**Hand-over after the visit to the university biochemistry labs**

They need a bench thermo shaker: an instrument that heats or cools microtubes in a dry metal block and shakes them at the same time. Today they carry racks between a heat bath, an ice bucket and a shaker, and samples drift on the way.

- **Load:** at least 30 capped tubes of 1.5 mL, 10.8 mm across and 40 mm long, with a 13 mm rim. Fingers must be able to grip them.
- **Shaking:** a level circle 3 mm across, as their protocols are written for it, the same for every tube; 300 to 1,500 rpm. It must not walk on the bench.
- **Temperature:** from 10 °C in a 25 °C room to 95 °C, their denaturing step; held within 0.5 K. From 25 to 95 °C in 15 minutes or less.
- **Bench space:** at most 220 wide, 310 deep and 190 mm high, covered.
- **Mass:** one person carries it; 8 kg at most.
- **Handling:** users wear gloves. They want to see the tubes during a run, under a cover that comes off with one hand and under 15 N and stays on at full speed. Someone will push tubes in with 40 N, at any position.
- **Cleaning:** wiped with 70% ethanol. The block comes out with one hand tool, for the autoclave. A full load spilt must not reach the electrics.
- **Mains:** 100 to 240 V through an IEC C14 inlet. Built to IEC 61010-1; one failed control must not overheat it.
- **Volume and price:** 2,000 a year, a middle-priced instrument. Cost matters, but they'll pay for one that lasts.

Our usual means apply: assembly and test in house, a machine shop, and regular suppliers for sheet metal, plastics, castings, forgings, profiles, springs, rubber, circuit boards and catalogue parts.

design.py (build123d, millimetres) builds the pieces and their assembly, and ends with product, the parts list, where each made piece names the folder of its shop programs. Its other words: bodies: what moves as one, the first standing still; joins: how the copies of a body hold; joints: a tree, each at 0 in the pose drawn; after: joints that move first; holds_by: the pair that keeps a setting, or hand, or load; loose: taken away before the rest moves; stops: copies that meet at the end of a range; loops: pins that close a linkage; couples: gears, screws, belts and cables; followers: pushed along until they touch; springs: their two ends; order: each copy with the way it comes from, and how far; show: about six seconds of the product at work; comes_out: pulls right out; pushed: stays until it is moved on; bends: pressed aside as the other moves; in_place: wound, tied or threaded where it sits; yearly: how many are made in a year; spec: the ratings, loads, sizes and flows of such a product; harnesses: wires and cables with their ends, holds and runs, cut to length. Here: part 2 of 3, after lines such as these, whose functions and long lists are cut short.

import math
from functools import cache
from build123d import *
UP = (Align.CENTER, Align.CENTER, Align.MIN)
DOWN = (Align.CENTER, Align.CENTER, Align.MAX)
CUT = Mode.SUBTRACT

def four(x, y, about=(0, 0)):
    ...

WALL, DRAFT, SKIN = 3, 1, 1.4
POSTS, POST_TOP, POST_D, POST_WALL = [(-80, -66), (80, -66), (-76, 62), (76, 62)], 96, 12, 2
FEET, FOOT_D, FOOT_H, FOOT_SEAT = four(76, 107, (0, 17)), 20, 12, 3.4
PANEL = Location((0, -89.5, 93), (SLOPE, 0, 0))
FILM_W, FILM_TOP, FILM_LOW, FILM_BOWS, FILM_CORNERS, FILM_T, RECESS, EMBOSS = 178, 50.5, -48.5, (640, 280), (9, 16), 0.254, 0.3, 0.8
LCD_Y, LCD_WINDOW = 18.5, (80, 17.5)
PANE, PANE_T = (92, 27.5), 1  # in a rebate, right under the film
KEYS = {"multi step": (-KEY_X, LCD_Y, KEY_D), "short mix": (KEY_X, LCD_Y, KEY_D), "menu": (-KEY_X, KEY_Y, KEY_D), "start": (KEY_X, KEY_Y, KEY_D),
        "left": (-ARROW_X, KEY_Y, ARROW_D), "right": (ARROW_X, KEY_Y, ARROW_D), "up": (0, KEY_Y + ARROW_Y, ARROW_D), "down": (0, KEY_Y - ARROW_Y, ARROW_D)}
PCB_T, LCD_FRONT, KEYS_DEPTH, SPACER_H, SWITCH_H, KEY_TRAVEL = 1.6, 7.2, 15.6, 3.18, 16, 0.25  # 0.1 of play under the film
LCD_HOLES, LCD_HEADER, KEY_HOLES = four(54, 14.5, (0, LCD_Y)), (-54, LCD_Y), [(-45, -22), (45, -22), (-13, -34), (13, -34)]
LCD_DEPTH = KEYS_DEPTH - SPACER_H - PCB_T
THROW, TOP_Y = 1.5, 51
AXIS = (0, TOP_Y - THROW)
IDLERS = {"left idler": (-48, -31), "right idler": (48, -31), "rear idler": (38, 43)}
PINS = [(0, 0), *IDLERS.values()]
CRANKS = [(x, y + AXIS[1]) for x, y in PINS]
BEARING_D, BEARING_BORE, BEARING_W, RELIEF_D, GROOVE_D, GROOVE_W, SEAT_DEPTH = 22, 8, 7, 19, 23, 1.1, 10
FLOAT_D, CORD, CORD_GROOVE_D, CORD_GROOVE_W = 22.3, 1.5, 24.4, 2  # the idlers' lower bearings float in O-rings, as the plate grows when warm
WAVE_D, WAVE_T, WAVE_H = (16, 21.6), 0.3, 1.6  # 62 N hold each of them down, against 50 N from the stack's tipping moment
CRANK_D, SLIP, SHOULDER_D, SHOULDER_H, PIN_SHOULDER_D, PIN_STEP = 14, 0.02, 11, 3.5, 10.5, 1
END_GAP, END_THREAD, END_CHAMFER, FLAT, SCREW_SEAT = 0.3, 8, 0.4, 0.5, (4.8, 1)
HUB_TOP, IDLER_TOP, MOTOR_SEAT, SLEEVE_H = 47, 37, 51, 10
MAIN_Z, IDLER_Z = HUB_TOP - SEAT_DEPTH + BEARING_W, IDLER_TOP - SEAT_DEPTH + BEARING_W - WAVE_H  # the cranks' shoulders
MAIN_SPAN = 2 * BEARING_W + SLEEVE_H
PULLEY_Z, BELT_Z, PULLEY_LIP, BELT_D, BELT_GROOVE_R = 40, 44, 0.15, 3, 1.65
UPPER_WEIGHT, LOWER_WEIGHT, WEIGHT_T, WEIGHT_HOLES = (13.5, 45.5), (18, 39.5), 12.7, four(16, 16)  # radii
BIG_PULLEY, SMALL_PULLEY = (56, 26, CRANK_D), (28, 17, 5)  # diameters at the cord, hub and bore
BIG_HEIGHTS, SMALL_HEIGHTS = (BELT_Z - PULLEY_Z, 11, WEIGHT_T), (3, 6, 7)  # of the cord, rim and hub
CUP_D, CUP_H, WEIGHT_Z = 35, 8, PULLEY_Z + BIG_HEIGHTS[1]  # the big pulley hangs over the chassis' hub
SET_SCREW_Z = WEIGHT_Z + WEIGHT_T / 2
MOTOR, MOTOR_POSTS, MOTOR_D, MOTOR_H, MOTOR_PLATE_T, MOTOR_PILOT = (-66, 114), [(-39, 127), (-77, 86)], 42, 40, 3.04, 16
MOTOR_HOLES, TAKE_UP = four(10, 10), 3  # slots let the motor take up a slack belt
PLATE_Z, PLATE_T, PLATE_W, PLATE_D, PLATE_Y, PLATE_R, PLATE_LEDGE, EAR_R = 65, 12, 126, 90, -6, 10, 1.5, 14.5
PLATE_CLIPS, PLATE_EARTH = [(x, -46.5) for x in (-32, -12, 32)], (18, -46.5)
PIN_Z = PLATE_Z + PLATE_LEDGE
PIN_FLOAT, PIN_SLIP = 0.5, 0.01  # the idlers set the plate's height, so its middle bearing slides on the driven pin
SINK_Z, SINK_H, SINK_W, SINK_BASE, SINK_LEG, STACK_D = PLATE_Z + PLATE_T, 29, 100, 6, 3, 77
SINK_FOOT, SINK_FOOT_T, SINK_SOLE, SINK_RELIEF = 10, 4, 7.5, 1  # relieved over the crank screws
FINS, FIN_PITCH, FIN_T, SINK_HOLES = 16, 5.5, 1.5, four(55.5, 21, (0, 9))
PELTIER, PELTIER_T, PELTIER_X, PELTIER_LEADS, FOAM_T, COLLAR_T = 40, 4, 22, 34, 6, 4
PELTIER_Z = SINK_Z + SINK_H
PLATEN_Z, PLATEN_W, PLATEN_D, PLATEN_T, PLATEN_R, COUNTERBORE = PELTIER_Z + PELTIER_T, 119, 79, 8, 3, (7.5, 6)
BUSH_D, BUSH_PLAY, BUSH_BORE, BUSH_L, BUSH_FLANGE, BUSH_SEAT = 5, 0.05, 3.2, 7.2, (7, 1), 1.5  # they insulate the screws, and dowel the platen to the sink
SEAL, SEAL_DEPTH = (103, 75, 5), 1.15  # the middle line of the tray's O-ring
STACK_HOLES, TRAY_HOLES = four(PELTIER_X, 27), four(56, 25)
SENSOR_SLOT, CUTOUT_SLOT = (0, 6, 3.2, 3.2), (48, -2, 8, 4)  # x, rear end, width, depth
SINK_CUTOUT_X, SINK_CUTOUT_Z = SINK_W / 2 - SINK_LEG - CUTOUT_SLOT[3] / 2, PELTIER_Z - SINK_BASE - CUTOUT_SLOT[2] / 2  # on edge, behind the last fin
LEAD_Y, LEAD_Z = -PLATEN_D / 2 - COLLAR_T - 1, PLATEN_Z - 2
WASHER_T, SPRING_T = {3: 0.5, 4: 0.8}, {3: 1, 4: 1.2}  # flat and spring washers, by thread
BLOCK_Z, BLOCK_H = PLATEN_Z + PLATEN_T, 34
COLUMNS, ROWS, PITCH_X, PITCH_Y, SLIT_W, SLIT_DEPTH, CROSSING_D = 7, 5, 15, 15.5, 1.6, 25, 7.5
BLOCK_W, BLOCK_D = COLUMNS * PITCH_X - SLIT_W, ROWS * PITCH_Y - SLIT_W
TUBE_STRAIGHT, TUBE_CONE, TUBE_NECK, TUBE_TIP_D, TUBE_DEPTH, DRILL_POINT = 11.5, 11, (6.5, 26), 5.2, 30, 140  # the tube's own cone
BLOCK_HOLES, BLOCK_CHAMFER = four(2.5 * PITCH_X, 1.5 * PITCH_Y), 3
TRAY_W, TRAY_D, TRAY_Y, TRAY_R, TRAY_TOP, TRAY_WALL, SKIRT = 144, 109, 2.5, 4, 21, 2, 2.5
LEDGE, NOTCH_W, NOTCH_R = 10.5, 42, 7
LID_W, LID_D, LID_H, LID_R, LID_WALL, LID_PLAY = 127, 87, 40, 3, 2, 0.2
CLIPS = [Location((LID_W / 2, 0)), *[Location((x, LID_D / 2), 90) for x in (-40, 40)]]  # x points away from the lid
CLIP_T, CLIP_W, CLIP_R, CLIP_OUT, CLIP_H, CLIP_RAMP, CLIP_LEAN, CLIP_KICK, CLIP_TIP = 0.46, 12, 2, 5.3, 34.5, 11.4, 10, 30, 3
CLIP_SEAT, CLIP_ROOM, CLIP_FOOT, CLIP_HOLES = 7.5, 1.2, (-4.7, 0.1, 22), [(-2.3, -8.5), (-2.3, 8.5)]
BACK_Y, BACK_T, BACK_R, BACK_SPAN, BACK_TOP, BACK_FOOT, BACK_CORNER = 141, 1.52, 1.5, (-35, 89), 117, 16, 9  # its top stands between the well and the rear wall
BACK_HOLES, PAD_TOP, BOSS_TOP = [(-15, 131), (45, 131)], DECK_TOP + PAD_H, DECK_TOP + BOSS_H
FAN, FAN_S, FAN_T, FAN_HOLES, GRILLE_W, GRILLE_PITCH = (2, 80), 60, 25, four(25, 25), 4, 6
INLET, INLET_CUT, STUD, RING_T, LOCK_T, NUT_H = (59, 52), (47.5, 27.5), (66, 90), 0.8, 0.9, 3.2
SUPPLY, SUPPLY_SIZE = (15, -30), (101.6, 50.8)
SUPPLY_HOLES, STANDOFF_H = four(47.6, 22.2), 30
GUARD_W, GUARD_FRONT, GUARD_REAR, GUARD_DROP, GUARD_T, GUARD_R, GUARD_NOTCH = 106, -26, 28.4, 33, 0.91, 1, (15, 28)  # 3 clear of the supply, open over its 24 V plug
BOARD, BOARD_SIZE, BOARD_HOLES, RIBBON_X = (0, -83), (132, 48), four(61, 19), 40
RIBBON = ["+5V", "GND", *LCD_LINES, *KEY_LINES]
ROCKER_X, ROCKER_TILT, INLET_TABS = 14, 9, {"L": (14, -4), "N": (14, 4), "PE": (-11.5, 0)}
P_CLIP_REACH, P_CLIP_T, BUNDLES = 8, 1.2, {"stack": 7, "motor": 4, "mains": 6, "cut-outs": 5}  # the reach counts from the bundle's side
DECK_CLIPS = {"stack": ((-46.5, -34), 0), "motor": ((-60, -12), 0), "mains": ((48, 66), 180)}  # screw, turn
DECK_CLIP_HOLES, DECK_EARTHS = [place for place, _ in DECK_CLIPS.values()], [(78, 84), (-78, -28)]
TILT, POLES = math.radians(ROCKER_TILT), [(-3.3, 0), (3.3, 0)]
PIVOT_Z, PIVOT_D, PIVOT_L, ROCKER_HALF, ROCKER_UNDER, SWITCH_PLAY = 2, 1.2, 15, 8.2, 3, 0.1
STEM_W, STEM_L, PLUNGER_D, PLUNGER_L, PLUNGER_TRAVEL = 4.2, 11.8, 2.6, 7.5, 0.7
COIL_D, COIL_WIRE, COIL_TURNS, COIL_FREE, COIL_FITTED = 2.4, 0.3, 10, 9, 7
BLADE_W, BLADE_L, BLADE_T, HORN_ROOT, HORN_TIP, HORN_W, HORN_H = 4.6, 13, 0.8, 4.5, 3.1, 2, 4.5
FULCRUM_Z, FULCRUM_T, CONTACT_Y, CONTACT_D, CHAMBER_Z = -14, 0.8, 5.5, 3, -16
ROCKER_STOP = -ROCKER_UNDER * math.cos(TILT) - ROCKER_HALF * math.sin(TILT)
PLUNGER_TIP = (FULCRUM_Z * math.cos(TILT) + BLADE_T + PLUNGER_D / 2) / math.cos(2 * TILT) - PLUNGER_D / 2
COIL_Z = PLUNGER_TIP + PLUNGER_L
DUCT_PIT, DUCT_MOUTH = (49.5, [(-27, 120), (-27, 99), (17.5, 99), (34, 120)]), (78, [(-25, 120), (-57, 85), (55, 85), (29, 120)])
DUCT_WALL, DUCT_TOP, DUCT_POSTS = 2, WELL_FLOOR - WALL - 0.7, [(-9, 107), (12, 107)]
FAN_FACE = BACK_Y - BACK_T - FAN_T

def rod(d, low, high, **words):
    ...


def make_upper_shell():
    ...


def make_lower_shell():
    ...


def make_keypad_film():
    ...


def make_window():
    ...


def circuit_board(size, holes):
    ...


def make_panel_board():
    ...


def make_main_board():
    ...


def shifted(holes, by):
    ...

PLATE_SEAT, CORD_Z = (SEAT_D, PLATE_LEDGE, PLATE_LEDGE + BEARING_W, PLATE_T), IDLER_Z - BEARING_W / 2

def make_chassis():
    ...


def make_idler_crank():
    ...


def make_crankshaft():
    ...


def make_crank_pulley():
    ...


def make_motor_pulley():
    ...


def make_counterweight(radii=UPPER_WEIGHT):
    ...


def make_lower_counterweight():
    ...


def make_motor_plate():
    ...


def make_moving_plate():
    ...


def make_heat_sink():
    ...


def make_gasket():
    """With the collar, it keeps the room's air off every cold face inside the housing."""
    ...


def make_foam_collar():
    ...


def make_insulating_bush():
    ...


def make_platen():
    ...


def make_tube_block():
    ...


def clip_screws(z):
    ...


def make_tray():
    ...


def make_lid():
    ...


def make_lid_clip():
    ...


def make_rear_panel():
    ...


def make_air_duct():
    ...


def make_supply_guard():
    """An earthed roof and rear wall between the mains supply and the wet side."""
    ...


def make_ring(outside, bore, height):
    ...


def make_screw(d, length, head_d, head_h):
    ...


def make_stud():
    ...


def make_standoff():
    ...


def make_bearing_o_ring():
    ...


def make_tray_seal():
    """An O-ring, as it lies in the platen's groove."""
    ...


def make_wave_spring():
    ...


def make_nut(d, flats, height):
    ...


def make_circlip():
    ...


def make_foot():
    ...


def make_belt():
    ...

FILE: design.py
def make_motor():
    with BuildPart() as motor:
        Cylinder(MOTOR_D / 2, MOTOR_H, align=UP)
        Cylinder(MOTOR_PILOT / 2, 2, align=DOWN)
        rod(SMALL_PULLEY[2] + 0.1, -2, 10, mode=CUT)
        with Locations(*MOTOR_HOLES):
            Cylinder(1.5, 6, align=UP, mode=CUT)
    return motor.part


def make_motor_shaft():
    with BuildPart() as shaft:
        rod(SMALL_PULLEY[2] - SLIP, -22, 9.9)
        with Locations((0, SMALL_PULLEY[2] / 2, -22)):
            Box(5, 2 * FLAT, 15, align=UP, mode=CUT)
    return shaft.part


def make_fan_frame():
    with BuildPart() as frame:
        with BuildSketch(Plane.XY, Plane.XY.offset(FAN_T - 4)):
            RectangleRounded(FAN_S, FAN_S, 4)
            with Locations(*FAN_HOLES):
                Circle(2.15, mode=CUT)
        extrude(amount=4)
        rod(FAN_S - 0.4, 0, FAN_T)
        rod(FAN_S - 3, 0, FAN_T, mode=CUT)
        rod(31, 0, 3)
        with PolarLocations(22, 3, -90):
            Box(14, 3.8, 3, align=UP)
        rod(3.1, 1, 3, mode=CUT)
    return frame.part


def make_fan_rotor():
    with BuildPart() as rotor:
        rod(31, 3.1, FAN_T - 1)
        rod(3, 1.1, 3.1)
        with PolarLocations(21, 7):
            with Locations((0, 0, 13.5)):
                Box(11.5, 20, 1, rotation=(55, 0, 0))
    return rotor.part


def switch_room():
    """The rocker's well, whose floor stops it, over a chamber for each pole: a fulcrum between the fixed contact at -y and a dead rest."""
    with BuildPart() as room:
        with BuildSketch(*[Plane.YZ.offset(x) for x, _ in POLES]):
            Rectangle(BLADE_L + 1, -CHAMBER_Z, align=(Align.CENTER, Align.MAX))
            SlotCenterPoint((0, CHAMBER_Z), (0, FULCRUM_Z), FULCRUM_T, mode=CUT)
            with Locations(*[Location((0, FULCRUM_Z), -side * ROCKER_TILT) * Location((side * CONTACT_Y, -CONTACT_D / 2)) for side in (-1, 1)]):
                Circle(CONTACT_D / 2, mode=CUT)
        extrude(amount=BLADE_W / 2 + SWITCH_PLAY, both=True)
        with Locations((0, 0, ROCKER_STOP)):
            Box(13, 19.2, 9, align=UP)
        Cylinder((PIVOT_D + SWITCH_PLAY) / 2, PIVOT_L + 2 * SWITCH_PLAY, rotation=(0, 90, 0))
    return room.part


def make_inlet():
    """IEC 60320 C14 at -x, then the fuse drawer and the switch."""
    with BuildPart() as inlet:
        Box(INLET_CUT[0] + 4, INLET_CUT[1] + 3.5, 3, align=UP)
        with BuildSketch():
            RectangleRounded(INLET_CUT[0] - 0.4, INLET_CUT[1] - 0.4, 2)
        extrude(amount=-24)
        with BuildSketch(Plane((-13.5, 0, 3))):
            Polygon((-8.3, -12.3), (3.3, -12.3), (8.3, -7.3), (8.3, 7.3), (3.3, 12.3), (-8.3, 12.3), align=None)
            with Locations((-2, -7), (-2, 7), (2, 0)):
                Rectangle(4, 2, mode=CUT)
        extrude(amount=-16.5, mode=CUT)
        with Locations((ROCKER_X, 0, PIVOT_Z)):
            add(switch_room(), mode=CUT)
        with BuildSketch(Plane((0.3, 0, 3))):
            Rectangle(8, 24)
            Rectangle(7, 23, mode=CUT)
        extrude(amount=-1.5, mode=CUT)
        with Locations(*[(x, y, -24) for x, y in INLET_TABS.values()]):
            Box(4.8, 0.8, 8, align=DOWN)
        for side in (-1, 1):  # snaps behind the panel
            with BuildSketch(Plane.YZ):
                Polygon((side * 13.2, -BACK_T - 0.05), (side * 14.4, -BACK_T - 0.05), (side * 13.2, -8.5), align=None)
            extrude(amount=4, both=True)
    return inlet.part


def make_rocker():
    with BuildPart() as rocker:
        with BuildSketch(Plane.YZ):
            Polygon((-8.8, 3.2), (-ROCKER_HALF, -ROCKER_UNDER), (ROCKER_HALF, -ROCKER_UNDER), (8.8, 3.2), (0, 1.8), align=None)
        extrude(amount=6.4, both=True)
        Cylinder(PIVOT_D / 2, PIVOT_L, rotation=(0, 90, 0))
        with Locations(*POLES):
            Box(STEM_W, STEM_W, STEM_L, align=DOWN)
            rod(PLUNGER_D + SWITCH_PLAY, -STEM_L, COIL_Z + COIL_FITTED, mode=CUT)
    return rocker.part


def make_rocker_plunger():
    with BuildPart() as plunger:
        rod(PLUNGER_D, PLUNGER_D / 2, PLUNGER_L)
        with Locations((0, 0, PLUNGER_D / 2)):
            Sphere(PLUNGER_D / 2)
    return plunger.part


def make_contact_blade():
    """A see-saw, grooved for its fulcrum. If it sticks, the rocker's stem drives it over by its horns."""
    with BuildPart() as blade:
        Box(BLADE_W, BLADE_L, BLADE_T, align=UP)
        with BuildSketch(Plane.YZ):
            Polygon((HORN_ROOT, BLADE_T), (HORN_ROOT + BLADE_T, BLADE_T), (HORN_TIP + BLADE_T, HORN_H), (HORN_TIP, HORN_H), align=None)
            mirror(about=Plane.YZ)
        extrude(amount=HORN_W / 2, both=True)
        Cylinder(FULCRUM_T / 2, BLADE_W, rotation=(0, 90, 0), mode=CUT)
    return blade.part


def make_power_supply():
    with BuildPart() as supply:
        add(circuit_board(SUPPLY_SIZE, SUPPLY_HOLES))
        for x, y, *size in ((0, 19, 76, 2, 27), (0, -19, 76, 2, 27), (-10, 0, 30, 30, 25), (20, 0, 18, 30, 19), (45, -6, 8.5, 11.8, 9), (-45, 0, 8.5, 15.8, 9), (45, 11, 0.8, 4.8, 8)):
            with Locations((x, y, PCB_T)):
                Box(*size, align=UP)
        with Locations(*[(0, y, z) for y in (-22.5, 22.5) for z in range(8, 28, 4)]):  # the heat sinks' fins
            Box(76, 5.8, 1.2, align=UP)
    return supply.part


def leads(places, start_y, start_z, end_z, d):
    """The first length of a part's wires, out to the stack's front."""
    for x in places:
        start, end = Vector(x, start_y, start_z), Vector(x, LEAD_Y, end_z)
        add(Solid.make_cylinder(d / 2, (end - start).length, Plane(start, z_dir=end - start)))


def make_peltier_module():
    with BuildPart() as module:
        Box(PELTIER, PELTIER, PELTIER_T, align=UP)
        leads((-PELTIER_LEADS / 2, PELTIER_LEADS / 2), 1 - PELTIER / 2, PELTIER_T - 1, LEAD_Z - PELTIER_Z, 1.8)
    return module.part


def make_probe(slot, length, lead_d, level=False):
    """A thermistor or cut-out about the middle of its slot; under the platen, its leads slope down through the foam."""
    _, end, width, depth = slot
    with BuildPart() as probe:
        with Locations((0, end - width / 2)):
            Box(width - 0.2, length, depth - 0.2, align=(Align.CENTER, Align.MAX, Align.CENTER))
        leads((-lead_d * 0.6, lead_d * 0.6), end - width / 2 - length + 1, 0, 0 if level else LEAD_Z - PLATEN_Z - depth / 2, lead_d)
    return probe.part


def make_display():
    with BuildPart() as display:
        add(circuit_board((116, 37), [(x, y - LCD_Y) for x, y in LCD_HOLES]))
        with Locations((0, 0, PCB_T)):
            Box(97, 28, LCD_FRONT, align=UP)
        with Locations((0, 0, PCB_T + 1)):
            Box(83, 18.6, LCD_FRONT, align=UP, mode=CUT)
        with Locations((LCD_HEADER[0], 0)):
            Box(5.1, 20.3, SPACER_H, align=DOWN)
    return display.part


def make_display_glass():
    with BuildPart() as glass:
        Box(83, 18.6, LCD_FRONT - 1.3, align=UP)
    return glass.part


def make_key_switch():
    with BuildPart() as switch:
        Box(6, 6, 3.5, align=UP)
        with Locations(*four(2.25, 3.75)):
            Box(0.7, 1.5, 0.3, align=UP)
        rod(3.6, 2 - KEY_TRAVEL, 3.5, mode=CUT)
    return switch.part


def make_key_button():
    with BuildPart() as button:
        rod(3.5, 2, SWITCH_H)
    return button.part


def p_clip_eye(d):
    return Location((-P_CLIP_REACH - d / 2, 0, P_CLIP_T + d / 2))


def make_p_clip(d):
    """Its screw hole lies on the origin."""
    x, _, z = p_clip_eye(d).position
    with BuildPart() as clip:
        with BuildSketch(Plane.XZ):
            with Locations((x, 0)):
                Rectangle(5 - x, 2 * P_CLIP_T, align=(Align.MIN, Align.MIN))
            with Locations((x, z)):
                Circle(d / 2 + P_CLIP_T)
                Circle(d / 2, mode=CUT)
        extrude(amount=5, both=True)
        Hole(2.2)
    return clip.part


def at(places, z, *turn):
    return [Location((x, y, z), turn or (0, 0, 0)) for x, y in places]


def on_panel(places, depth, *turn):
    return [PANEL * place for place in at(places, -depth, *turn)]


def on_stack(places, z, *turn):
    return [Location((0, TOP_Y)) * place for place in at(places, z, *turn)]


def on_back(places, out=0):
    return [Location((x, BACK_Y + out, z), (-90, 0, 0)) for x, z in places]


MID, OVER, SIDEWAYS = [(0, 0)], (180, 0, 0), (-90, 0, 0)
MOTOR_Z, MOTOR_PULLEY_Z, SET_SCREW, GUARD_Z = MOTOR_SEAT + MOTOR_PLATE_T, BELT_Z + SMALL_HEIGHTS[0], 6, BOSS_TOP + PCB_T + STANDOFF_H
SEATS = [Location((*AXIS, MAIN_Z - under)) for under in (MAIN_SPAN, BEARING_W)] + at(CRANKS[1:], IDLER_Z - BEARING_W) + on_stack(PINS, PIN_Z)
GROOVES = at(CRANKS[:1], MAIN_Z) + at(CRANKS[1:], IDLER_Z + WAVE_H) + on_stack(PINS, PIN_Z + BEARING_W)
PIN_ENDS = on_stack(PINS[:1], PIN_Z + BEARING_W + PIN_FLOAT) + on_stack(PINS[1:], PIN_Z + BEARING_W)
CRANK_ENDS = at(CRANKS[:1], MAIN_Z - MAIN_SPAN, *OVER) + at(CRANKS[1:], IDLER_Z - BEARING_W, *OVER) + PIN_ENDS
WEIGHT_SEATS = [Location(AXIS) * p for p in at(WEIGHT_HOLES[:2], PULLEY_Z, *OVER) + at(WEIGHT_HOLES[2:], WEIGHT_Z)]
KEY_PLACES = on_panel([key[:2] for key in KEYS.values()], KEYS_DEPTH)
STACK = Location((0, TOP_Y, BLOCK_Z))
STACK_SEATS, TRAY_SEATS = on_stack(STACK_HOLES, BLOCK_Z - COUNTERBORE[1] + BUSH_FLANGE[1]), on_stack(TRAY_HOLES, BLOCK_Z + TRAY_WALL)
BLOCK_SEATS = on_stack(BLOCK_HOLES, BLOCK_Z + BLOCK_H - SLIT_DEPTH)
ROCKER = on_back([INLET])[0] * Location((ROCKER_X, 0, PIVOT_Z))
ROCKER_OFF = ROCKER * Location((0, 0, 0), (ROCKER_TILT, 0, 0))
PLUNGERS, COILS, COIL_SEATS = [[ROCKER_OFF * p for p in at(POLES, z)] for z in (PLUNGER_TIP, COIL_Z, COIL_Z + COIL_FITTED)]
BLADES = [ROCKER * p for p in at(POLES, FULCRUM_Z, -ROCKER_TILT, 0, 0)]
STUD_SEATS = [on_back([STUD], -BACK_T - RING_T - k * (RING_T + LOCK_T + NUT_H))[0] * Location((0, 0, 0), OVER) for k in (0, 1)]  # the mains' earth goes on first, under its own nut
EARTH_SEATS = at(DECK_EARTHS[:1], PAD_TOP + 2 * RING_T) + at(DECK_EARTHS[1:], PAD_TOP + RING_T) + on_stack([PLATE_EARTH], SINK_Z + RING_T)  # on the earth wires' rings
DECK_CLIP = {name: Location((x, y, PAD_TOP), turn) for name, ((x, y), turn) in DECK_CLIPS.items()}
MOVING_CLIPS = on_stack(PLATE_CLIPS, SINK_Z, 0, 0, 90)
CLIP_SEATS = [p * Location((0, 0, 2 * P_CLIP_T)) for p in (*MOVING_CLIPS, *DECK_CLIP.values())]

if __name__ == "__main__":
    inner_ring, outer_ring, circlip = make_ring(12.5, BEARING_BORE, BEARING_W), make_ring(BEARING_D, 12.6, BEARING_W), make_circlip()
    o_ring, wave_spring, bush, standoff, earth_nut = make_bearing_o_ring(), make_wave_spring(), make_insulating_bush(), make_standoff(), make_nut(4, 7, NUT_H)
    end_washer, washer_m3, washer_m4, short_spacer = make_ring(12, 4.3, 1), make_ring(7, 3.2, WASHER_T[3]), make_ring(9, 4.3, WASHER_T[4]), make_ring(6.35, 3.2, SPACER_H)
    stack_spring, block_spring, lock_washer = make_ring(5.6, 3.1, SPRING_T[3]), make_ring(7, 4.1, SPRING_T[4]), make_ring(7.6, 4.1, LOCK_T)
    end_screw, cap_m3x16, cap_m4x12, cap_m4x16, cap_m4x20 = make_screw(4, 8, 7.6, 2.2), make_screw(3, 16, 5.5, 3), *[make_screw(4, length, 7, 4) for length in (12, 16, 20)]
    pan_m3x6, pan_m3x8 = [make_screw(3, length, 5.6, 2.4) for length in (6, 8)]
    set_screw, pan_m4x8, pan_m4x10, pan_m4x16 = make_screw(4, SET_SCREW, 0, 0), *[make_screw(4, length, 8, 3.1) for length in (8, 10, 16)]
    display_screw, panel_screw = [make_screw(2.9, length, 5.5, 2.4) for length in (13, 9.5)]
    shell_screw, clip_screw, fan_screw = make_screw(3.5, 13, 6.6, 2.9), make_screw(2.2, 6.5, 4.2, 1.8), make_screw(4.8, 9.5, 9.1, 4)
    foot, idler, peltier, lid_clip, switch, button, wide_clip = make_foot(), make_idler_crank(), make_peltier_module(), make_lid_clip(), make_key_switch(), make_key_button(), make_p_clip(BUNDLES["stack"])
    rocker_spring, plunger, blade = make_ring(COIL_D, COIL_D - 2 * COIL_WIRE, COIL_FITTED), make_rocker_plunger(), make_contact_blade()
    assembly = Compound(children=[
        Location() * make_chassis(),  # Chassis-1
        Location() * make_lower_shell(),  # Lower shell-1
        Location() * make_upper_shell(),  # Upper shell-1
        *[p * foot for p in at(FEET, 0)],  # Foot
        *[p * pan_m4x16 for p in at(FEET, FOOT_H - FOOT_SEAT, *OVER)],  # Foot screw
        *[p * shell_screw for p in at(POSTS, POST_TOP - WALL, *OVER)],  # Shell screw
        *[p * outer_ring for p in SEATS],  # Bearing outer ring
        *[p * inner_ring for p in SEATS],  # Bearing inner ring
        Location((*AXIS, MAIN_Z - BEARING_W - SLEEVE_H)) * make_ring(SHOULDER_D, BEARING_BORE + 0.1, SLEEVE_H),  # Bearing spacer-1
        *[p * o_ring for p in at(CRANKS[1:], CORD_Z)],  # Bearing O-ring
        *[p * wave_spring for p in at(CRANKS[1:], IDLER_Z)],  # Wave spring
        *[p * circlip for p in GROOVES],  # Circlip
        Location((*AXIS, MAIN_Z)) * make_crankshaft(),  # Crankshaft-1
        *[p * idler for p in at(CRANKS[1:], IDLER_Z)],  # Idler crank
        *[p * end_washer for p in CRANK_ENDS],  # Crank washer
        *[p * Location((0, 0, 1)) * end_screw for p in CRANK_ENDS],  # Crank screw
        Location((*AXIS, PULLEY_Z)) * make_crank_pulley(),  # Crank pulley-1
        Location((*AXIS, WEIGHT_Z)) * make_counterweight(),  # Counterweight-1
        Location((*AXIS, PULLEY_Z - WEIGHT_T), 180) * make_lower_counterweight(),  # Lower counterweight-1
        *[p * cap_m4x20 for p in WEIGHT_SEATS],  # Weight screw
        Location((0, AXIS[1] + CRANK_D / 2 - SCREW_SEAT[1] + SET_SCREW, SET_SCREW_Z), SIDEWAYS) * set_screw,  # Set screw-1
        Location((MOTOR[0], MOTOR[1] + SMALL_PULLEY[2] / 2 - FLAT + SET_SCREW, MOTOR_PULLEY_Z - SMALL_HEIGHTS[1] - SMALL_HEIGHTS[2] / 2), SIDEWAYS) * set_screw,  # Set screw-2
        Location((*MOTOR, MOTOR_SEAT)) * make_motor_plate(),  # Motor plate-1
        Location((*MOTOR, MOTOR_Z)) * make_motor(),  # Motor-1
        Location((*MOTOR, MOTOR_Z)) * make_motor_shaft(),  # Motor shaft-1
        *[Location(MOTOR) * p * pan_m3x8 for p in at(MOTOR_HOLES, MOTOR_SEAT, *OVER)],  # Motor screw
        *[p * washer_m4 for p in at(MOTOR_POSTS, MOTOR_Z)],  # Motor plate washer
        *[p * cap_m4x12 for p in at(MOTOR_POSTS, MOTOR_Z + WASHER_T[4])],  # Motor plate screw
        Location((*MOTOR, MOTOR_PULLEY_Z), (0, 180, 0)) * make_motor_pulley(),  # Motor pulley-1
        Location((*AXIS, BELT_Z), math.degrees(math.atan2(MOTOR[1] - AXIS[1], MOTOR[0]))) * make_belt(),  # Belt-1
        on_stack(MID, PLATE_Z)[0] * make_moving_plate(),  # Moving plate-1
        on_stack(MID, SINK_Z)[0] * make_heat_sink(),  # Heat sink-1
        *[p * cap_m4x12 for p in on_stack(SINK_HOLES, SINK_Z + SINK_FOOT_T)],  # Sink screw
        *[p * peltier for p in on_stack([(-PELTIER_X, 0), (PELTIER_X, 0)], PELTIER_Z)],  # Peltier module
        on_stack(MID, PLATEN_Z - FOAM_T)[0] * make_gasket(),  # Foam gasket-1
        on_stack(MID, PLATEN_Z)[0] * make_platen(),  # Platen-1
        on_stack(MID, PLATEN_Z)[0] * make_foam_collar(),  # Foam collar-1
        Location((SENSOR_SLOT[0], TOP_Y, PLATEN_Z + SENSOR_SLOT[3] / 2)) * make_probe(SENSOR_SLOT, 30, 1.1),  # Temperature sensor-1
        Location((CUTOUT_SLOT[0], TOP_Y, PLATEN_Z + CUTOUT_SLOT[3] / 2)) * make_probe(CUTOUT_SLOT, 20, 1.8),  # Thermal cut-out-1
        Location((SINK_CUTOUT_X, TOP_Y, SINK_CUTOUT_Z), (0, 90, 0)) * make_probe(CUTOUT_SLOT, 20, 1.8, level=True),  # Sink cut-out-1
        *[p * bush for p in on_stack(STACK_HOLES, BLOCK_Z - COUNTERBORE[1])],  # Insulating bush
        *[p * washer_m3 for p in STACK_SEATS],  # Stack washer
        *[p * Location((0, 0, WASHER_T[3])) * stack_spring for p in STACK_SEATS],  # Stack lock washer
        *[p * Location((0, 0, WASHER_T[3] + SPRING_T[3])) * cap_m3x16 for p in STACK_SEATS],  # Platen screw
        STACK * Location((0, 0, CORD / 2 - SEAL_DEPTH)) * make_tray_seal(),  # Tray seal-1
        STACK * make_tray(),  # Tray-1
        *[p * washer_m3 for p in TRAY_SEATS],  # Sealing washer
        *[p * Location((0, 0, WASHER_T[3])) * pan_m3x8 for p in TRAY_SEATS],  # Tray screw
        *[STACK * Location((0, 0, CLIP_SEAT)) * p * lid_clip for p in CLIPS],  # Lid clip
        *[STACK * p * clip_screw for p in clip_screws(CLIP_SEAT + CLIP_T)],  # Clip screw
        STACK * make_tube_block(),  # Tube block-1
        *[p * block_spring for p in BLOCK_SEATS],  # Block lock washer
        *[p * Location((0, 0, SPRING_T[4])) * cap_m4x16 for p in BLOCK_SEATS],  # Block screw
        STACK * Location((0, 0, LEDGE)) * make_lid(),  # Lid-1
        on_panel(MID, RECESS)[0] * make_keypad_film(),  # Keypad film-1
        on_panel([(0, LCD_Y)], RECESS + PANE_T)[0] * make_window(),  # Window-1
        on_panel([(0, LCD_Y)], LCD_DEPTH + PCB_T)[0] * make_display(),  # Display-1
        on_panel([(0, LCD_Y)], LCD_DEPTH - 1)[0] * make_display_glass(),  # Display glass-1
        *[p * short_spacer for p in on_panel(LCD_HOLES, KEYS_DEPTH)],  # Short spacer
        on_panel(MID, KEYS_DEPTH + PCB_T)[0] * make_panel_board(),  # Panel board-1
        *[p * switch for p in KEY_PLACES],  # Key switch
        *[p * button for p in KEY_PLACES],  # Key button
        *[p * display_screw for p in on_panel(LCD_HOLES, KEYS_DEPTH + PCB_T, *OVER)],  # Display screw
        *[p * panel_screw for p in on_panel(KEY_HOLES, KEYS_DEPTH + PCB_T, *OVER)],  # Panel screw
        Location((*BOARD, BOSS_TOP)) * make_main_board(),  # Main board-1
        Location((*SUPPLY, BOSS_TOP)) * make_power_supply(),  # Power supply-1
        *[p * pan_m3x8 for p in at(shifted(BOARD_HOLES, BOARD), BOSS_TOP + PCB_T)],  # Board screw
        *[p * standoff for p in at(shifted(SUPPLY_HOLES, SUPPLY), BOSS_TOP + PCB_T)],  # Standoff
        Location((*SUPPLY, GUARD_Z)) * make_supply_guard(),  # Supply guard-1
        *[p * pan_m3x6 for p in at(shifted(SUPPLY_HOLES, SUPPLY), GUARD_Z + GUARD_T)],  # Guard screw
        Location() * make_rear_panel(),  # Rear panel-1
        *[p * pan_m4x8 for p in at(BACK_HOLES, PAD_TOP + BACK_T)],  # Rear panel screw
        on_back([FAN], -BACK_T - FAN_T)[0] * make_fan_frame(),  # Fan frame-1
        on_back([FAN], -BACK_T - FAN_T)[0] * make_fan_rotor(),  # Fan rotor-1
        *[p * fan_screw for p in on_back([(x + FAN[0], z + FAN[1]) for x, z in FAN_HOLES])],  # Fan screw
        Location() * make_air_duct(),  # Air duct-1
        *[p * pan_m4x8 for p in at(DUCT_POSTS, DUCT_PIT[0] + DUCT_WALL)],  # Duct screw
        on_back([INLET])[0] * make_inlet(),  # Mains inlet-1
        ROCKER_OFF * make_rocker(),  # Mains rocker-1
        *[p * rocker_spring for p in COILS],  # Rocker spring
        *[p * plunger for p in PLUNGERS],  # Rocker plunger
        *[p * blade for p in BLADES],  # Contact blade
        on_back([STUD])[0] * Location((0, 0, 0), OVER) * make_stud(),  # Earth stud-1
        *[p * lock_washer for p in EARTH_SEATS + STUD_SEATS],  # Earth lock washer
        *[p * Location((0, 0, LOCK_T)) * earth_nut for p in STUD_SEATS],  # Earth nut
        *[p * Location((0, 0, LOCK_T)) * pan_m4x8 for p in EARTH_SEATS],  # Earth screw
        *[p * wide_clip for p in (*MOVING_CLIPS[:2], DECK_CLIP["stack"])],  # Cable clip
        MOVING_CLIPS[2] * make_p_clip(BUNDLES["cut-outs"]),  # Lead clip-1
        DECK_CLIP["motor"] * make_p_clip(BUNDLES["motor"]),  # Motor clip-1
        DECK_CLIP["mains"] * make_p_clip(BUNDLES["mains"]),  # Mains clip-1
        *[p * washer_m4 for p in CLIP_SEATS],  # Cable clip washer
        *[p * Location((0, 0, WASHER_T[4])) * pan_m4x10 for p in CLIP_SEATS],  # Cable clip screw
    ])


def copies(name, *numbers):
    """One number: so many copies. More: those copies."""
    return [f"{name}-{k}" for k in (numbers if len(numbers) > 1 else range(1, numbers[0] + 1))]


def made(name, material, finish, **more):
    return {name: {"folder": name.lower().replace(" ", "_"), "material": material, "finish": finish, **more}}


def unit(sold_as, material, finish, grams, **more):
    return {"bought": sold_as, "material": material, "finish": finish, "grams": grams, **more}


def put(what, way=(0, 0, 1), travel=40, **more):
    return {"put": what.split(", ") if isinstance(what, str) else what, "from": list(way), "travel": travel, **more}


def hinge(name, on, place, **more):
    return {"name": name, "type": "hinge", "on": on, "moves": name, "at": [*place, 0][:3], "axis": [0, 0, 1], **more}


def spinning(k, rings):
    """The rings, washers and screws that turn with crank k."""
    return copies("Bearing inner ring", *rings) + copies("Crank washer", k, k + 4) + copies("Crank screw", k, k + 4)


BELOW, BEHIND, AHEAD = (0, 0, -1), (0, 1, 0), (0, -1, 0)
OUTWARD = Plane(PANEL).z_dir
INWARD = -OUTWARD
MOTOR_UNIT = "brushless motor 24 V 15 W, 4000 rpm, 42 x 40, with built-in driver and speed output"
FAN_UNIT = "axial fan 60 x 60 x 25, 24 V 2 W, 38 m3/h"
INLET_UNIT = ("IEC appliance inlet C14 with two-pole switch and 3 A fuse, linked inside, snap-in, 1.5 mm; rocker 3 N, "
              f"on springs of wire {COIL_WIRE}, free length {COIL_FREE}, {COIL_TURNS} active coils, 0.89 N/mm")
LCD_UNIT = "character LCD module 2002, 20 x 2, 116 x 37, 5 V, with pin header"
KEY_UNIT = "tactile switch 6 x 6 x 16, surface mount, 1.3 N"
FASTENERS = {
    "ISO7045 M4x16": ["Foot screw"], "ISO7045 M4x10": ["Cable clip screw"], "ISO7045 M4x8": ["Rear panel screw", "Earth screw", "Duct screw"],
    "ISO7045 M3x8": ["Motor screw", "Tray screw", "Board screw"], "ISO7045 M3x6": ["Guard screw"], "ISO4762 M4x12": ["Motor plate screw", "Sink screw"], "ISO4762 M4x16": ["Block screw"],
    "ISO4762 M4x20": ["Weight screw"], "ISO4762 M3x16": ["Platen screw"], "ISO7380 M4x8": ["Crank screw"], "ISO4026 M4x6": ["Set screw"],
    "TAPPING 3.5x13": ["Shell screw"], "TAPPING 2.9x13": ["Display screw"], "TAPPING 2.9x9.5": ["Panel screw"], "TAPPING 2.2x6.5": ["Clip screw"], "TAPPING 4.8x9.5": ["Fan screw"],
    "BEARING 608": ["Bearing outer ring", "Bearing inner ring"], "ORING 22x1.5": ["Bearing O-ring"], "ISO7089 M3": ["Stack washer"], "ISO7089 M4": ["Cable clip washer", "Motor plate washer"],
    "STUD M4x16": ["Earth stud"], "ISO4032 M4": ["Earth nut"]}
THREAD_LOCKER = {  # the screws that it locks and seals, by the piece that has their thread
    "Crankshaft-1": copies("Crank screw", 1, 5), **{f"Idler crank-{k}": copies("Crank screw", k + 1, k + 5) for k in (1, 2, 3)},
    "Crank pulley-1": ["Set screw-1"], "Counterweight-1": copies("Weight screw", 2), "Lower counterweight-1": copies("Weight screw", 3, 4),
    "Motor pulley-1": ["Set screw-2"], "Motor-1": copies("Motor screw", 4),
    "Moving plate-1": [*copies("Sink screw", 4), *copies("Cable clip screw", 3)], "Heat sink-1": copies("Platen screw", 4), "Platen-1": copies("Tray screw", 4),
    **{f"Standoff-{k}": [f"Guard screw-{k}"] for k in range(1, 5)},
    "Chassis-1": [*copies("Motor plate screw", 2), *copies("Foot screw", 4), *copies("Board screw", 4), *copies("Standoff", 4), *copies("Rear panel screw", 2),
                  *copies("Duct screw", 2), *copies("Cable clip screw", 4, 5, 6)]}
LID_LIFT, BLOCK_LIFT, UNSCREWED = 45, 45, 3000
UPWARD, LEFT, RIGHT = (0, 0, 1), (-1, 0, 0), (1, 0, 0)


def socket(ref, board="Main board-1", **more):
    return {"board": board, "ref": ref, **more}


def on_supply(by, x, y, z):
    return {"on": "Power supply-1", "by": by, "at": [SUPPLY[0] + x, SUPPLY[1] + y, BOSS_TOP + PCB_T + z], "out": UPWARD, "row": BEHIND}


def on_inlet(tab):
    x, y = INLET_TABS[tab]
    return {"on": "Mains inlet-1", "by": "spade 4.8", "at": [INLET[0] + x, BACK_Y - 25, INLET[1] - y], "out": AHEAD}


def on_stud(k, out):
    return {"on": "Earth stud-1", "by": "ring M4", "at": STUD_SEATS[k].position + (0, RING_T, 0), "out": out, "row": AHEAD}

def on_earth(k, out, rings=1):
    """Under earth screw k, so many rings down."""
    return {"on": f"Earth screw-{k}", "by": "ring M4", "at": EARTH_SEATS[k - 1].position - (0, 0, rings * RING_T), "out": out, "row": UPWARD, "after": f"Earth screw-{k}"}


def stack_leads(copy, x, pitch, z=LEAD_Z, row=RIGHT):
    return {"on": copy, "by": "lead", "at": [x, TOP_Y + LEAD_Y, z], "out": AHEAD, "row": row, "pitch": pitch}


def clipped(copy, place, bundle):
    return {"by": copy, "at": (place * p_clip_eye(BUNDLES[bundle])).position, "along": Plane(place).y_dir}


HARNESSES = [
    {"name": "Mains", "after": "Cable clip screw-6",
     "ends": {"live": on_inlet("L"), "neutral": on_inlet("N"), "ring": on_earth(1, (-1, -0.3, 0)), "supply": on_supply("JST VH 3", 45, -6, 9), "frame": on_supply("spade 4.8", 45, 11, 1)},
     "holds": {"fork": {"at": [66, 88, 42], "along": (-0.4, -1, -0.5)}, "clip": clipped("Mains clip-1", DECK_CLIP["mains"], "mains"), "split": {"at": [78, 6, 46], "along": AHEAD}},
     "runs": [["live", 24, "fork"], ["neutral", 19, "fork"], ["ring", 19, "clip"], ["fork", 26, "clip"],
              {"via": ["clip", 70, [62, 50, 33], [74, 32, 40], "split"], "cover": "sleeve"}, ["split", 65, [78, -24, 52], [69, -35, 56], "supply"], ["split", 46, [76, -12, 52], [67, -19, 55], "frame"]],
     "wires": [["L", "live.1", "supply.1", "AWG18 brown 600 V", 1.8], ["N", "neutral.1", "supply.3", "AWG18 blue 600 V", 1.8], ["PE", "ring.1", "frame.1", "AWG18 green-yellow 600 V"]]},
    {"name": "Earth", "after": "Fan screw-4", "ends": {"inlet": on_inlet("PE"), "ring": on_stud(0, BELOW)},
     "runs": [["inlet", 72, [54, 96, 54], [62, 102, 64], [66, 126, 70], "ring"]], "wires": [["PE", "inlet.1", "ring.1", "AWG18 green-yellow 600 V"]]},
    {"name": "Chassis earth", "after": "Earth nut-1", "ends": {"stud": on_stud(1, RIGHT), "deck": on_earth(1, BEHIND, 2)},
     "runs": [["stud", 90, [86, 122, 82], [86, 112, 60], [82, 108, 38], "deck"]], "wires": [["PE", "stud.1", "deck.1", "AWG18 green-yellow 600 V"]]},
    {"name": "Supply", "after": "Guard screw-4", "ends": {"supply": on_supply("JST VH 4", -45, 0, 9), "board": socket("J1")},
     "runs": [{"via": ["supply", 105, [-30, -31, 66], [-18, -40, 75], [10, -60, 72], "board"], "cover": "ties"}],
     "wires": [[net, f"supply.{k}", f"board.{k}", f"AWG18 {colour}", 3.2] for k, (net, colour) in enumerate(2 * [("GND", "black")] + 2 * [("+24V", "red")], 1)]},
    {"name": "Motor and fan", "after": "Cable clip screw-6",
     "ends": {"motor": {"on": "Motor-1", "by": "lead", "at": [MOTOR[0], MOTOR[1] - MOTOR_D / 2, MOTOR_Z + MOTOR_H - 6], "out": AHEAD, "row": RIGHT},
              "fan": {"on": "Fan frame-1", "by": "lead", "at": [FAN[0] - FAN_S / 2, FAN_FACE + 2, FAN[1] + 20], "out": LEFT, "row": UPWARD}, "J4": socket("J4"), "J5": socket("J5")},
     "holds": {"fork": {"at": [-84, 76, 82], "along": (-0.3, -1, -0.5)}, "clip": clipped("Motor clip-1", DECK_CLIP["motor"], "motor"), "split": {"at": [-64, -48, 52], "along": (0.5, -0.6, 0.6)}},
     "runs": [["motor", 28, "fork"], ["fan", 82, [-60, 102, 101], "fork"], {"via": ["fork", 110, [-88, 60, 66], [-82, 20, 40], "clip"], "cover": "sleeve"}, ["clip", 50, "split"],
              ["split", 40, [-54, -60, 58], "J4"], ["split", 55, [-44, -60, 62], "J5"]],
     "wires": [["FUSED", "motor.1", "J4.1", "AWG24 red", 0.7], ["GND", "motor.2", "J4.2", "AWG24 black", 0.7], ["SPEED", "motor.3", "J4.3", "AWG26 blue"], ["TACH", "motor.4", "J4.4", "AWG26 yellow"],
               ["FAN_FEED", "fan.1", "J5.1", "AWG26 red", 0.1], ["FAN", "fan.2", "J5.2", "AWG26 black", 0.1]]},
    {"name": "Stack", "after": "Cable clip screw-4",
     "ends": {"left": stack_leads("Peltier module-1", -PELTIER_X, PELTIER_LEADS), "right": stack_leads("Peltier module-2", PELTIER_X, PELTIER_LEADS),
              "sensor": stack_leads("Temperature sensor-1", SENSOR_SLOT[0], 1.3), "cut-out": stack_leads("Thermal cut-out-1", CUTOUT_SLOT[0], 2.2),
              "sink": stack_leads("Sink cut-out-1", SINK_CUTOUT_X, 2.2, SINK_CUTOUT_Z, UPWARD), "J2": socket("J2"), "J3": socket("J3", keyed="yellow plug and socket"),
              "plate": on_earth(3, LEFT), "deck": on_earth(2, AHEAD)},
     "holds": {"first": clipped("Lead clip-1", MOVING_CLIPS[2], "cut-outs"), "second": clipped("Cable clip-2", MOVING_CLIPS[1], "stack"), "moving": clipped("Cable clip-1", MOVING_CLIPS[0], "stack"),
               "fixed": clipped("Cable clip-3", DECK_CLIP["stack"], "stack"), "split": {"at": [-46, -57, 50], "along": (0.7, -0.3, 0.7)}},
     "runs": [["cut-out", 45, [50, -5, 96], "first"], ["sink", 28, "first"], ["first", 45, "second"], ["right", 53, "second"], ["sensor", 38, "second"], ["left", 38, "moving"], ["second", 20.5, "moving"],
              ["moving", 108, [-70, -6, 72], [-62, -4, 45], "fixed"], ["fixed", 36, "split"], ["split", 55, [-22, -64, 64], "J2"], ["split", 33, [-34, -64, 56], "J3"],
              ["plate", 24, "second"], ["fixed", 36, [-68, -51, 30], "deck"]],
     "wires": [*[[net, lead, f"J2.{k}", f"AWG20 {colour} silicone", 5] for k, (net, lead, colour) in enumerate(
         [("SMOOTH", "left.1", "red"), ("LINK1", "left.2", "black"), ("LINK1", "cut-out.1", "white"), ("LINK2", "cut-out.2", "white"),
          ("LINK2", "sink.1", "grey"), ("LINK3", "sink.2", "grey"), ("LINK3", "right.1", "red"), ("B", "right.2", "black")], 1)],
         ["NTC", "sensor.1", "J3.1", "AWG26 yellow silicone"], ["GND", "sensor.2", "J3.2", "AWG26 yellow silicone"], ["PE", "plate.1", "deck.1", "AWG18 green-yellow silicone"]]},
    {"name": "Panel", "after": "Lower shell-1", "ends": {"main": socket("J6", exit=BEHIND), "panel": socket("J1", "Panel board-1", exit=Plane(PANEL).y_dir)},
     "holds": {"tape": {"by": "tape", "on": "Supply guard-1", "at": [RIBBON_X, -44, GUARD_Z + GUARD_T + 0.6], "along": BEHIND, "row": RIGHT}},
     "runs": [["main", 60, [RIBBON_X, -72, 60], "tape", 85, [RIBBON_X, -20, 78], [RIBBON_X, -34, 94], "panel"]],
     "cables": [{"kind": "ribbon 16-way", "from": "main", "to": "panel", "cores": [[net, str(k), str(k), "grey", 0.05] for k, net in enumerate(RIBBON, 1)]}]},
]
LID_GRIP, CLIPS_ON_LID = [0, TOP_Y - LID_D / 2, BLOCK_Z + LEDGE + 30], [[clip, "Lid-1"] for clip in copies("Lid clip", 3)]
PLUNGERS_ON_BLADES = [[f"Rocker plunger-{k}", f"Contact blade-{k}"] for k in (1, 2)]
ACTS = [
    {"act": "switch on", "joint": "mains switch", "from": 0, "to": 2 * ROCKER_TILT, "grip": "Mains rocker-1", "at": (ROCKER * Location((0, 7, 3))).position, "hold": "Upper shell-1",
     "by": [*copies("Rocker spring", 2), *PLUNGERS_ON_BLADES], "curve": [[0, 2.8], [7.4, 2.1], [10.6, -0.5], [17.5, -1.1], [18, 2.1]], "source": "worked"},
    {"act": "lift the lid off", "joint": "lid", "from": 0, "to": LID_LIFT, "grip": "Lid-1", "at": LID_GRIP, "hold": "Tray-1", "by": CLIPS_ON_LID,
     "curve": [[0, 4.3], [1.2, 4.4], [2, 7.5], [2.6, 3.2], [17, 3.7], [19, 0.6], [LID_LIFT, 0.6]], "source": "worked"},
    {"act": "tube from hole", "mate": "tube 1.5", "from": 0, "to": TUBE_DEPTH, "at": [0, TOP_Y, BLOCK_Z + BLOCK_H + 8], "hold": "Tube block-1", "by": ["its weight"],
     "curve": [[0, 0.2], [2, 0.03], [TUBE_DEPTH, 0.03]], "source": "worked"},
    {"act": "push the lid on", "joint": "lid", "from": LID_LIFT, "to": 0, "grip": "Lid-1", "at": [0, TOP_Y, BLOCK_Z + LEDGE + LID_H], "hold": "Tray-1", "by": CLIPS_ON_LID,
     "curve": [[LID_LIFT, -0.6], [24, -0.6], [18, 4.9], [16, 2.8], [2.6, 2.2], [2, 2], [1.2, 3.1], [0, 3.1]], "source": "worked"},
    # The finger presses the film, which closes its play and then moves the button
    {"act": "key press", "joint": "start key", "from": 0, "to": KEY_TRAVEL, "grip": "Key button-4", "at": (KEY_PLACES[3] * Location((0, 0, SWITCH_H))).position, "hold": "Upper shell-1",
     "by": ["the bought switch's dome", "the film's embossed key"], "curve": [[0, 0.6], [0.15, 2.7], [0.22, 2.4], [KEY_TRAVEL, 3.2]], "source": "worked"},
    {"act": "undo a block screw with the key", "joint": "block screw 1", "from": 0, "to": UNSCREWED, "grip": "Block screw-1", "hold": "Tray-1",
     "at": [BLOCK_HOLES[0][0], TOP_Y + BLOCK_HOLES[0][1], BLOCK_Z + BLOCK_H - SLIT_DEPTH + SPRING_T[4] + 4], "by": [["Block screw-1", "Block lock washer-1"], ["Block screw-1", "Platen-1"]],
     "curve": [[0, 800], [30, 400], [600, 10], [UNSCREWED, 5]], "source": "worked"},
    {"act": "lift the block out", "joint": "block", "from": 0, "to": BLOCK_LIFT, "grip": "Tube block-1", "at": [0, TOP_Y - BLOCK_D / 2, BLOCK_Z + BLOCK_H - 6], "hold": "Tray-1", "by": ["its weight"],
     "curve": [[0, 3.8], [BLOCK_LIFT, 3.8]], "source": "worked"},
]

product = {
    "name": "Heating and cooling thermo shaker",
    "yearly": 2000,
    "pieces": {
        **made("Upper shell", "PC-ABS V0", "#e6e6ea plastic"), **made("Lower shell", "PC-ABS V0", "#93939c plastic"),
        **made("Tray", "PBT-GF30", "#e6e6ea plastic"), **made("Lid", "PC", "clear"), **made("Window", "PC", "clear"),
        **made("Keypad film", "PET", "#f2f2f4 plastic", flexible=True), **made("Lid clip", "stainless spring steel 301", "#303034 stainless steel", flexible=True),
        **made("Chassis", "cast iron", "dark grey paint"), **made("Crankshaft", "steel C45", "blackened steel"), **made("Idler crank", "steel C45", "blackened steel"),
        **made("Counterweight", "mild steel S235", "zinc steel"), **made("Lower counterweight", "mild steel S235", "zinc steel"),
        **made("Air duct", "PC-ABS V0", "black plastic"), **made("Supply guard", "aluminium 5052-H32", "aluminium"), **made("Insulating bush", "phenolic laminate", "brown plastic"),
        **made("Motor plate", "mild steel S235", "zinc steel"), **made("Rear panel", "galvanised steel DX51D", "zinc steel"),
        **made("Crank pulley", "aluminium 6061-T6", "aluminium"), **made("Motor pulley", "aluminium 6061-T6", "aluminium"), **made("Moving plate", "aluminium 6061-T6", "aluminium"),
        **made("Platen", "aluminium 6061-T6", "aluminium"), **made("Tube block", "aluminium 6061-T6", "aluminium"), **made("Heat sink", "aluminium 6063-T6", "aluminium"),
        **made("Foam gasket", "foam", "black foam"),  # closed-cell silicone sponge, squeezed by a third
        **made("Foam collar", "foam", "black foam"),
        **made("Main board", "FR4", "green"), **made("Panel board", "FR4", "green"),
        **{name: {"bought": size} for size, names in FASTENERS.items() for name in names},
        "Circlip": unit("bore circlip DIN 472 22 x 1, groove 23 x 1.1", "spring steel", "blackened spring steel", 1, flexible=True),
        "Crank washer": unit("large washer ISO7093 M4, 12 x 1", "mild steel", "zinc steel", 0.8),
        "Short spacer": unit("round nylon spacer, bore 3.2, outside 6.35, 1/8 inch long", "pa6", "white plastic", 0.1),
        "Bearing spacer": unit("steel spacer sleeve for 608 bearings, 8.1 x 11 x 10", "mild steel", "steel", 3.4),
        "Wave spring": unit("wave spring washer for bearing 608, 21.6 x 16 x 0.3, free height 2.8, 62 N at 1.6", "spring steel", "spring steel", 0.4, flexible=True),
        "Tray seal": unit("silicone O-ring 108 x 1.5, 50 Shore A", "silicone", "red rubber", 0.7),
        "Sealing washer": unit("ptfe washer M3, 3.2 x 7 x 0.5", "PTFE", "white plastic", 0.03),
        "Standoff": unit("male-female hexagon standoff M3 x 30 + 6, 5.5 across flats, brass", "brass", "brass", 6.68, threads=[
            {"male": True, "d": 3, "pitch": 0.5, "from": [0, 0, -0.75], "to": [0, 0, -6]}, {"male": False, "d": 3, "pitch": 0.5, "from": [0, 0, STANDOFF_H], "to": [0, 0, STANDOFF_H - 6]}]),
        **{f"{name} lock washer": unit(f"spring lock washer {size}", "spring steel", "zinc steel", grams) for name, size, grams in (
            ("Earth", "M4, DIN 127 B, 4.1 x 7.6 x 0.9", 0.2), ("Stack", "M3, DIN 7980, square section, 3.1 x 5.6 x 1", 0.1), ("Block", "M4, DIN 7980, square section, 4.1 x 7 x 1.2", 0.2))},
        "Foot": unit("rubber foot 20 x 12 with steel washer, screw hole M4, 9 kg", "rubber", "black rubber", 4),
        "Belt": unit("welded polyurethane cord belt, 3 x 300", "rubber PU", "green", 2.5),
        "Motor": unit(MOTOR_UNIT, "steel", "black paint", 240, threads=[{"male": False, "d": 3, "pitch": 0.5, "from": [x, y, 0], "to": [x, y, 6]} for x, y in MOTOR_HOLES]),
        "Motor shaft": unit(MOTOR_UNIT, "steel", "steel", 5),
        "Fan frame": unit(FAN_UNIT, "pbt, glass-filled", "black plastic", 38), "Fan rotor": unit(FAN_UNIT, "pbt, glass-filled", "dark grey plastic", 26),
        "Mains inlet": unit(INLET_UNIT, "pa6", "black plastic", 26), "Mains rocker": unit(INLET_UNIT, "pc", "red plastic", 1.5),
        "Rocker plunger": unit(INLET_UNIT, "pa6", "white plastic", 0.04), "Contact blade": unit(INLET_UNIT, "brass", "silver", 0.5),
        "Rocker spring": unit(INLET_UNIT, "spring steel", "spring steel", 0.04),
        "Power supply": unit("open frame power supply 100-240 V to 24 V, 6.3 A, 150 W, 101.6 x 50.8", "glass-filled epoxy board", "aluminium", 200),
        "Peltier module": unit("Peltier module 40 x 40 x 4, 12 V 60 W, sealed, for 150 C, with leads", "alumina ceramic", "white", 23),
        "Temperature sensor": unit("NTC thermistor probe 10 k, 3 x 30, with leads", "stainless steel", "steel", 2),
        "Thermal cut-out": unit("bimetal thermal cut-out 120 C, opens when hot, 10 A, with leads", "steel", "steel", 4),
        "Sink cut-out": unit("bimetal thermal cut-out 80 C, opens when hot, 10 A, with leads", "steel", "steel", 4),
        "Display": unit(LCD_UNIT, "glass-filled epoxy board", "black", 28), "Display glass": unit(LCD_UNIT, "glass", "#4fd0ea, lit", 24),
        "Key switch": unit(KEY_UNIT, "pa6", "black plastic", 0.3), "Key button": unit(KEY_UNIT, "pom", "grey plastic", 0.2),
        **{f"{name} clip": unit(f"nylon P-clip {d} mm, 10 wide, M4", "pa6", "black plastic", 0.6, flexible=True) for name, d in zip(("Cable", "Motor", "Mains", "Lead"), BUNDLES.values())},
    },
    "bodies": {
        "frame": ["Chassis-1"],
        "motor": ["Motor shaft-1", "Motor pulley-1", "Set screw-2"],
        "crank": ["Crankshaft-1", "Crank pulley-1", "Counterweight-1", "Lower counterweight-1", *copies("Weight screw", 4), "Set screw-1", "Bearing spacer-1", *spinning(1, (1, 2, 6))],
        **{name: [f"Idler crank-{k}", *spinning(k + 1, (k + 2, k + 6))] for k, name in enumerate(IDLERS, 1)},
        "platform": ["Moving plate-1", *copies("Bearing outer ring", 6, 7, 8, 9), *copies("Circlip", 5, 6, 7, 8), "Heat sink-1", *copies("Sink screw", 4), *copies("Peltier module", 2),
                     "Foam gasket-1", "Foam collar-1", "Platen-1", "Temperature sensor-1", "Thermal cut-out-1", "Sink cut-out-1", *copies("Insulating bush", 4), *copies("Stack washer", 4),
                     *copies("Stack lock washer", 4), *copies("Platen screw", 4), "Tray seal-1", "Tray-1", *copies("Sealing washer", 4), *copies("Tray screw", 4), *copies("Lid clip", 3),
                     *copies("Clip screw", 6), *copies("Cable clip", 2), "Lead clip-1", *copies("Cable clip washer", 3), *copies("Cable clip screw", 3), "Earth lock washer-3", "Earth screw-3"],
        "block": ["Tube block-1", *copies("Block lock washer", 4)],  # the washers lie loose in their holes once the screws are out
        **{f"block screw {k}": [f"Block screw-{k}"] for k in range(1, 5)},
        "lid": ["Lid-1"],
        "fan": ["Fan rotor-1"],
        "mains switch": ["Mains rocker-1", *copies("Rocker spring", 2)],
        **{f"plunger {k}": [f"Rocker plunger-{k}"] for k in (1, 2)},
        **{f"contact {k}": [f"Contact blade-{k}"] for k in (1, 2)},
        **{f"{name} key": [f"Key button-{k}"] for k, name in enumerate(KEYS, 1)},
    },
    "joins": [
        *[[f"Bearing outer ring-{k}", "Chassis-1" if k < 6 else "Moving plate-1", "press"] for k in (1, 2, 6, 7, 8, 9)],  # and retaining compound
        *[[f"Circlip-{k}", "Chassis-1" if k < 5 else "Moving plate-1", "snap"] for k in range(1, 9)],
        *[[screw, piece, "glue"] for piece, screws in THREAD_LOCKER.items() for screw in screws],  # thread locker, which a tool undoes
        *[[part, "Panel board-1", "solder"] for part in ["Display-1", *copies("Key switch", 8)]],
        ["Keypad film-1", "Upper shell-1", "glue"], ["Window-1", "Upper shell-1", "glue"], ["Foam gasket-1", "Platen-1", "glue"], ["Foam collar-1", "Foam gasket-1", "glue"],
        ["Temperature sensor-1", "Platen-1", "glue"], ["Thermal cut-out-1", "Platen-1", "glue"], ["Sink cut-out-1", "Heat sink-1", "glue"],  # potted in their slots with silicone
        ["Mains inlet-1", "Rear panel-1", "snap"], ["Earth stud-1", "Rear panel-1", "press"],
    ],
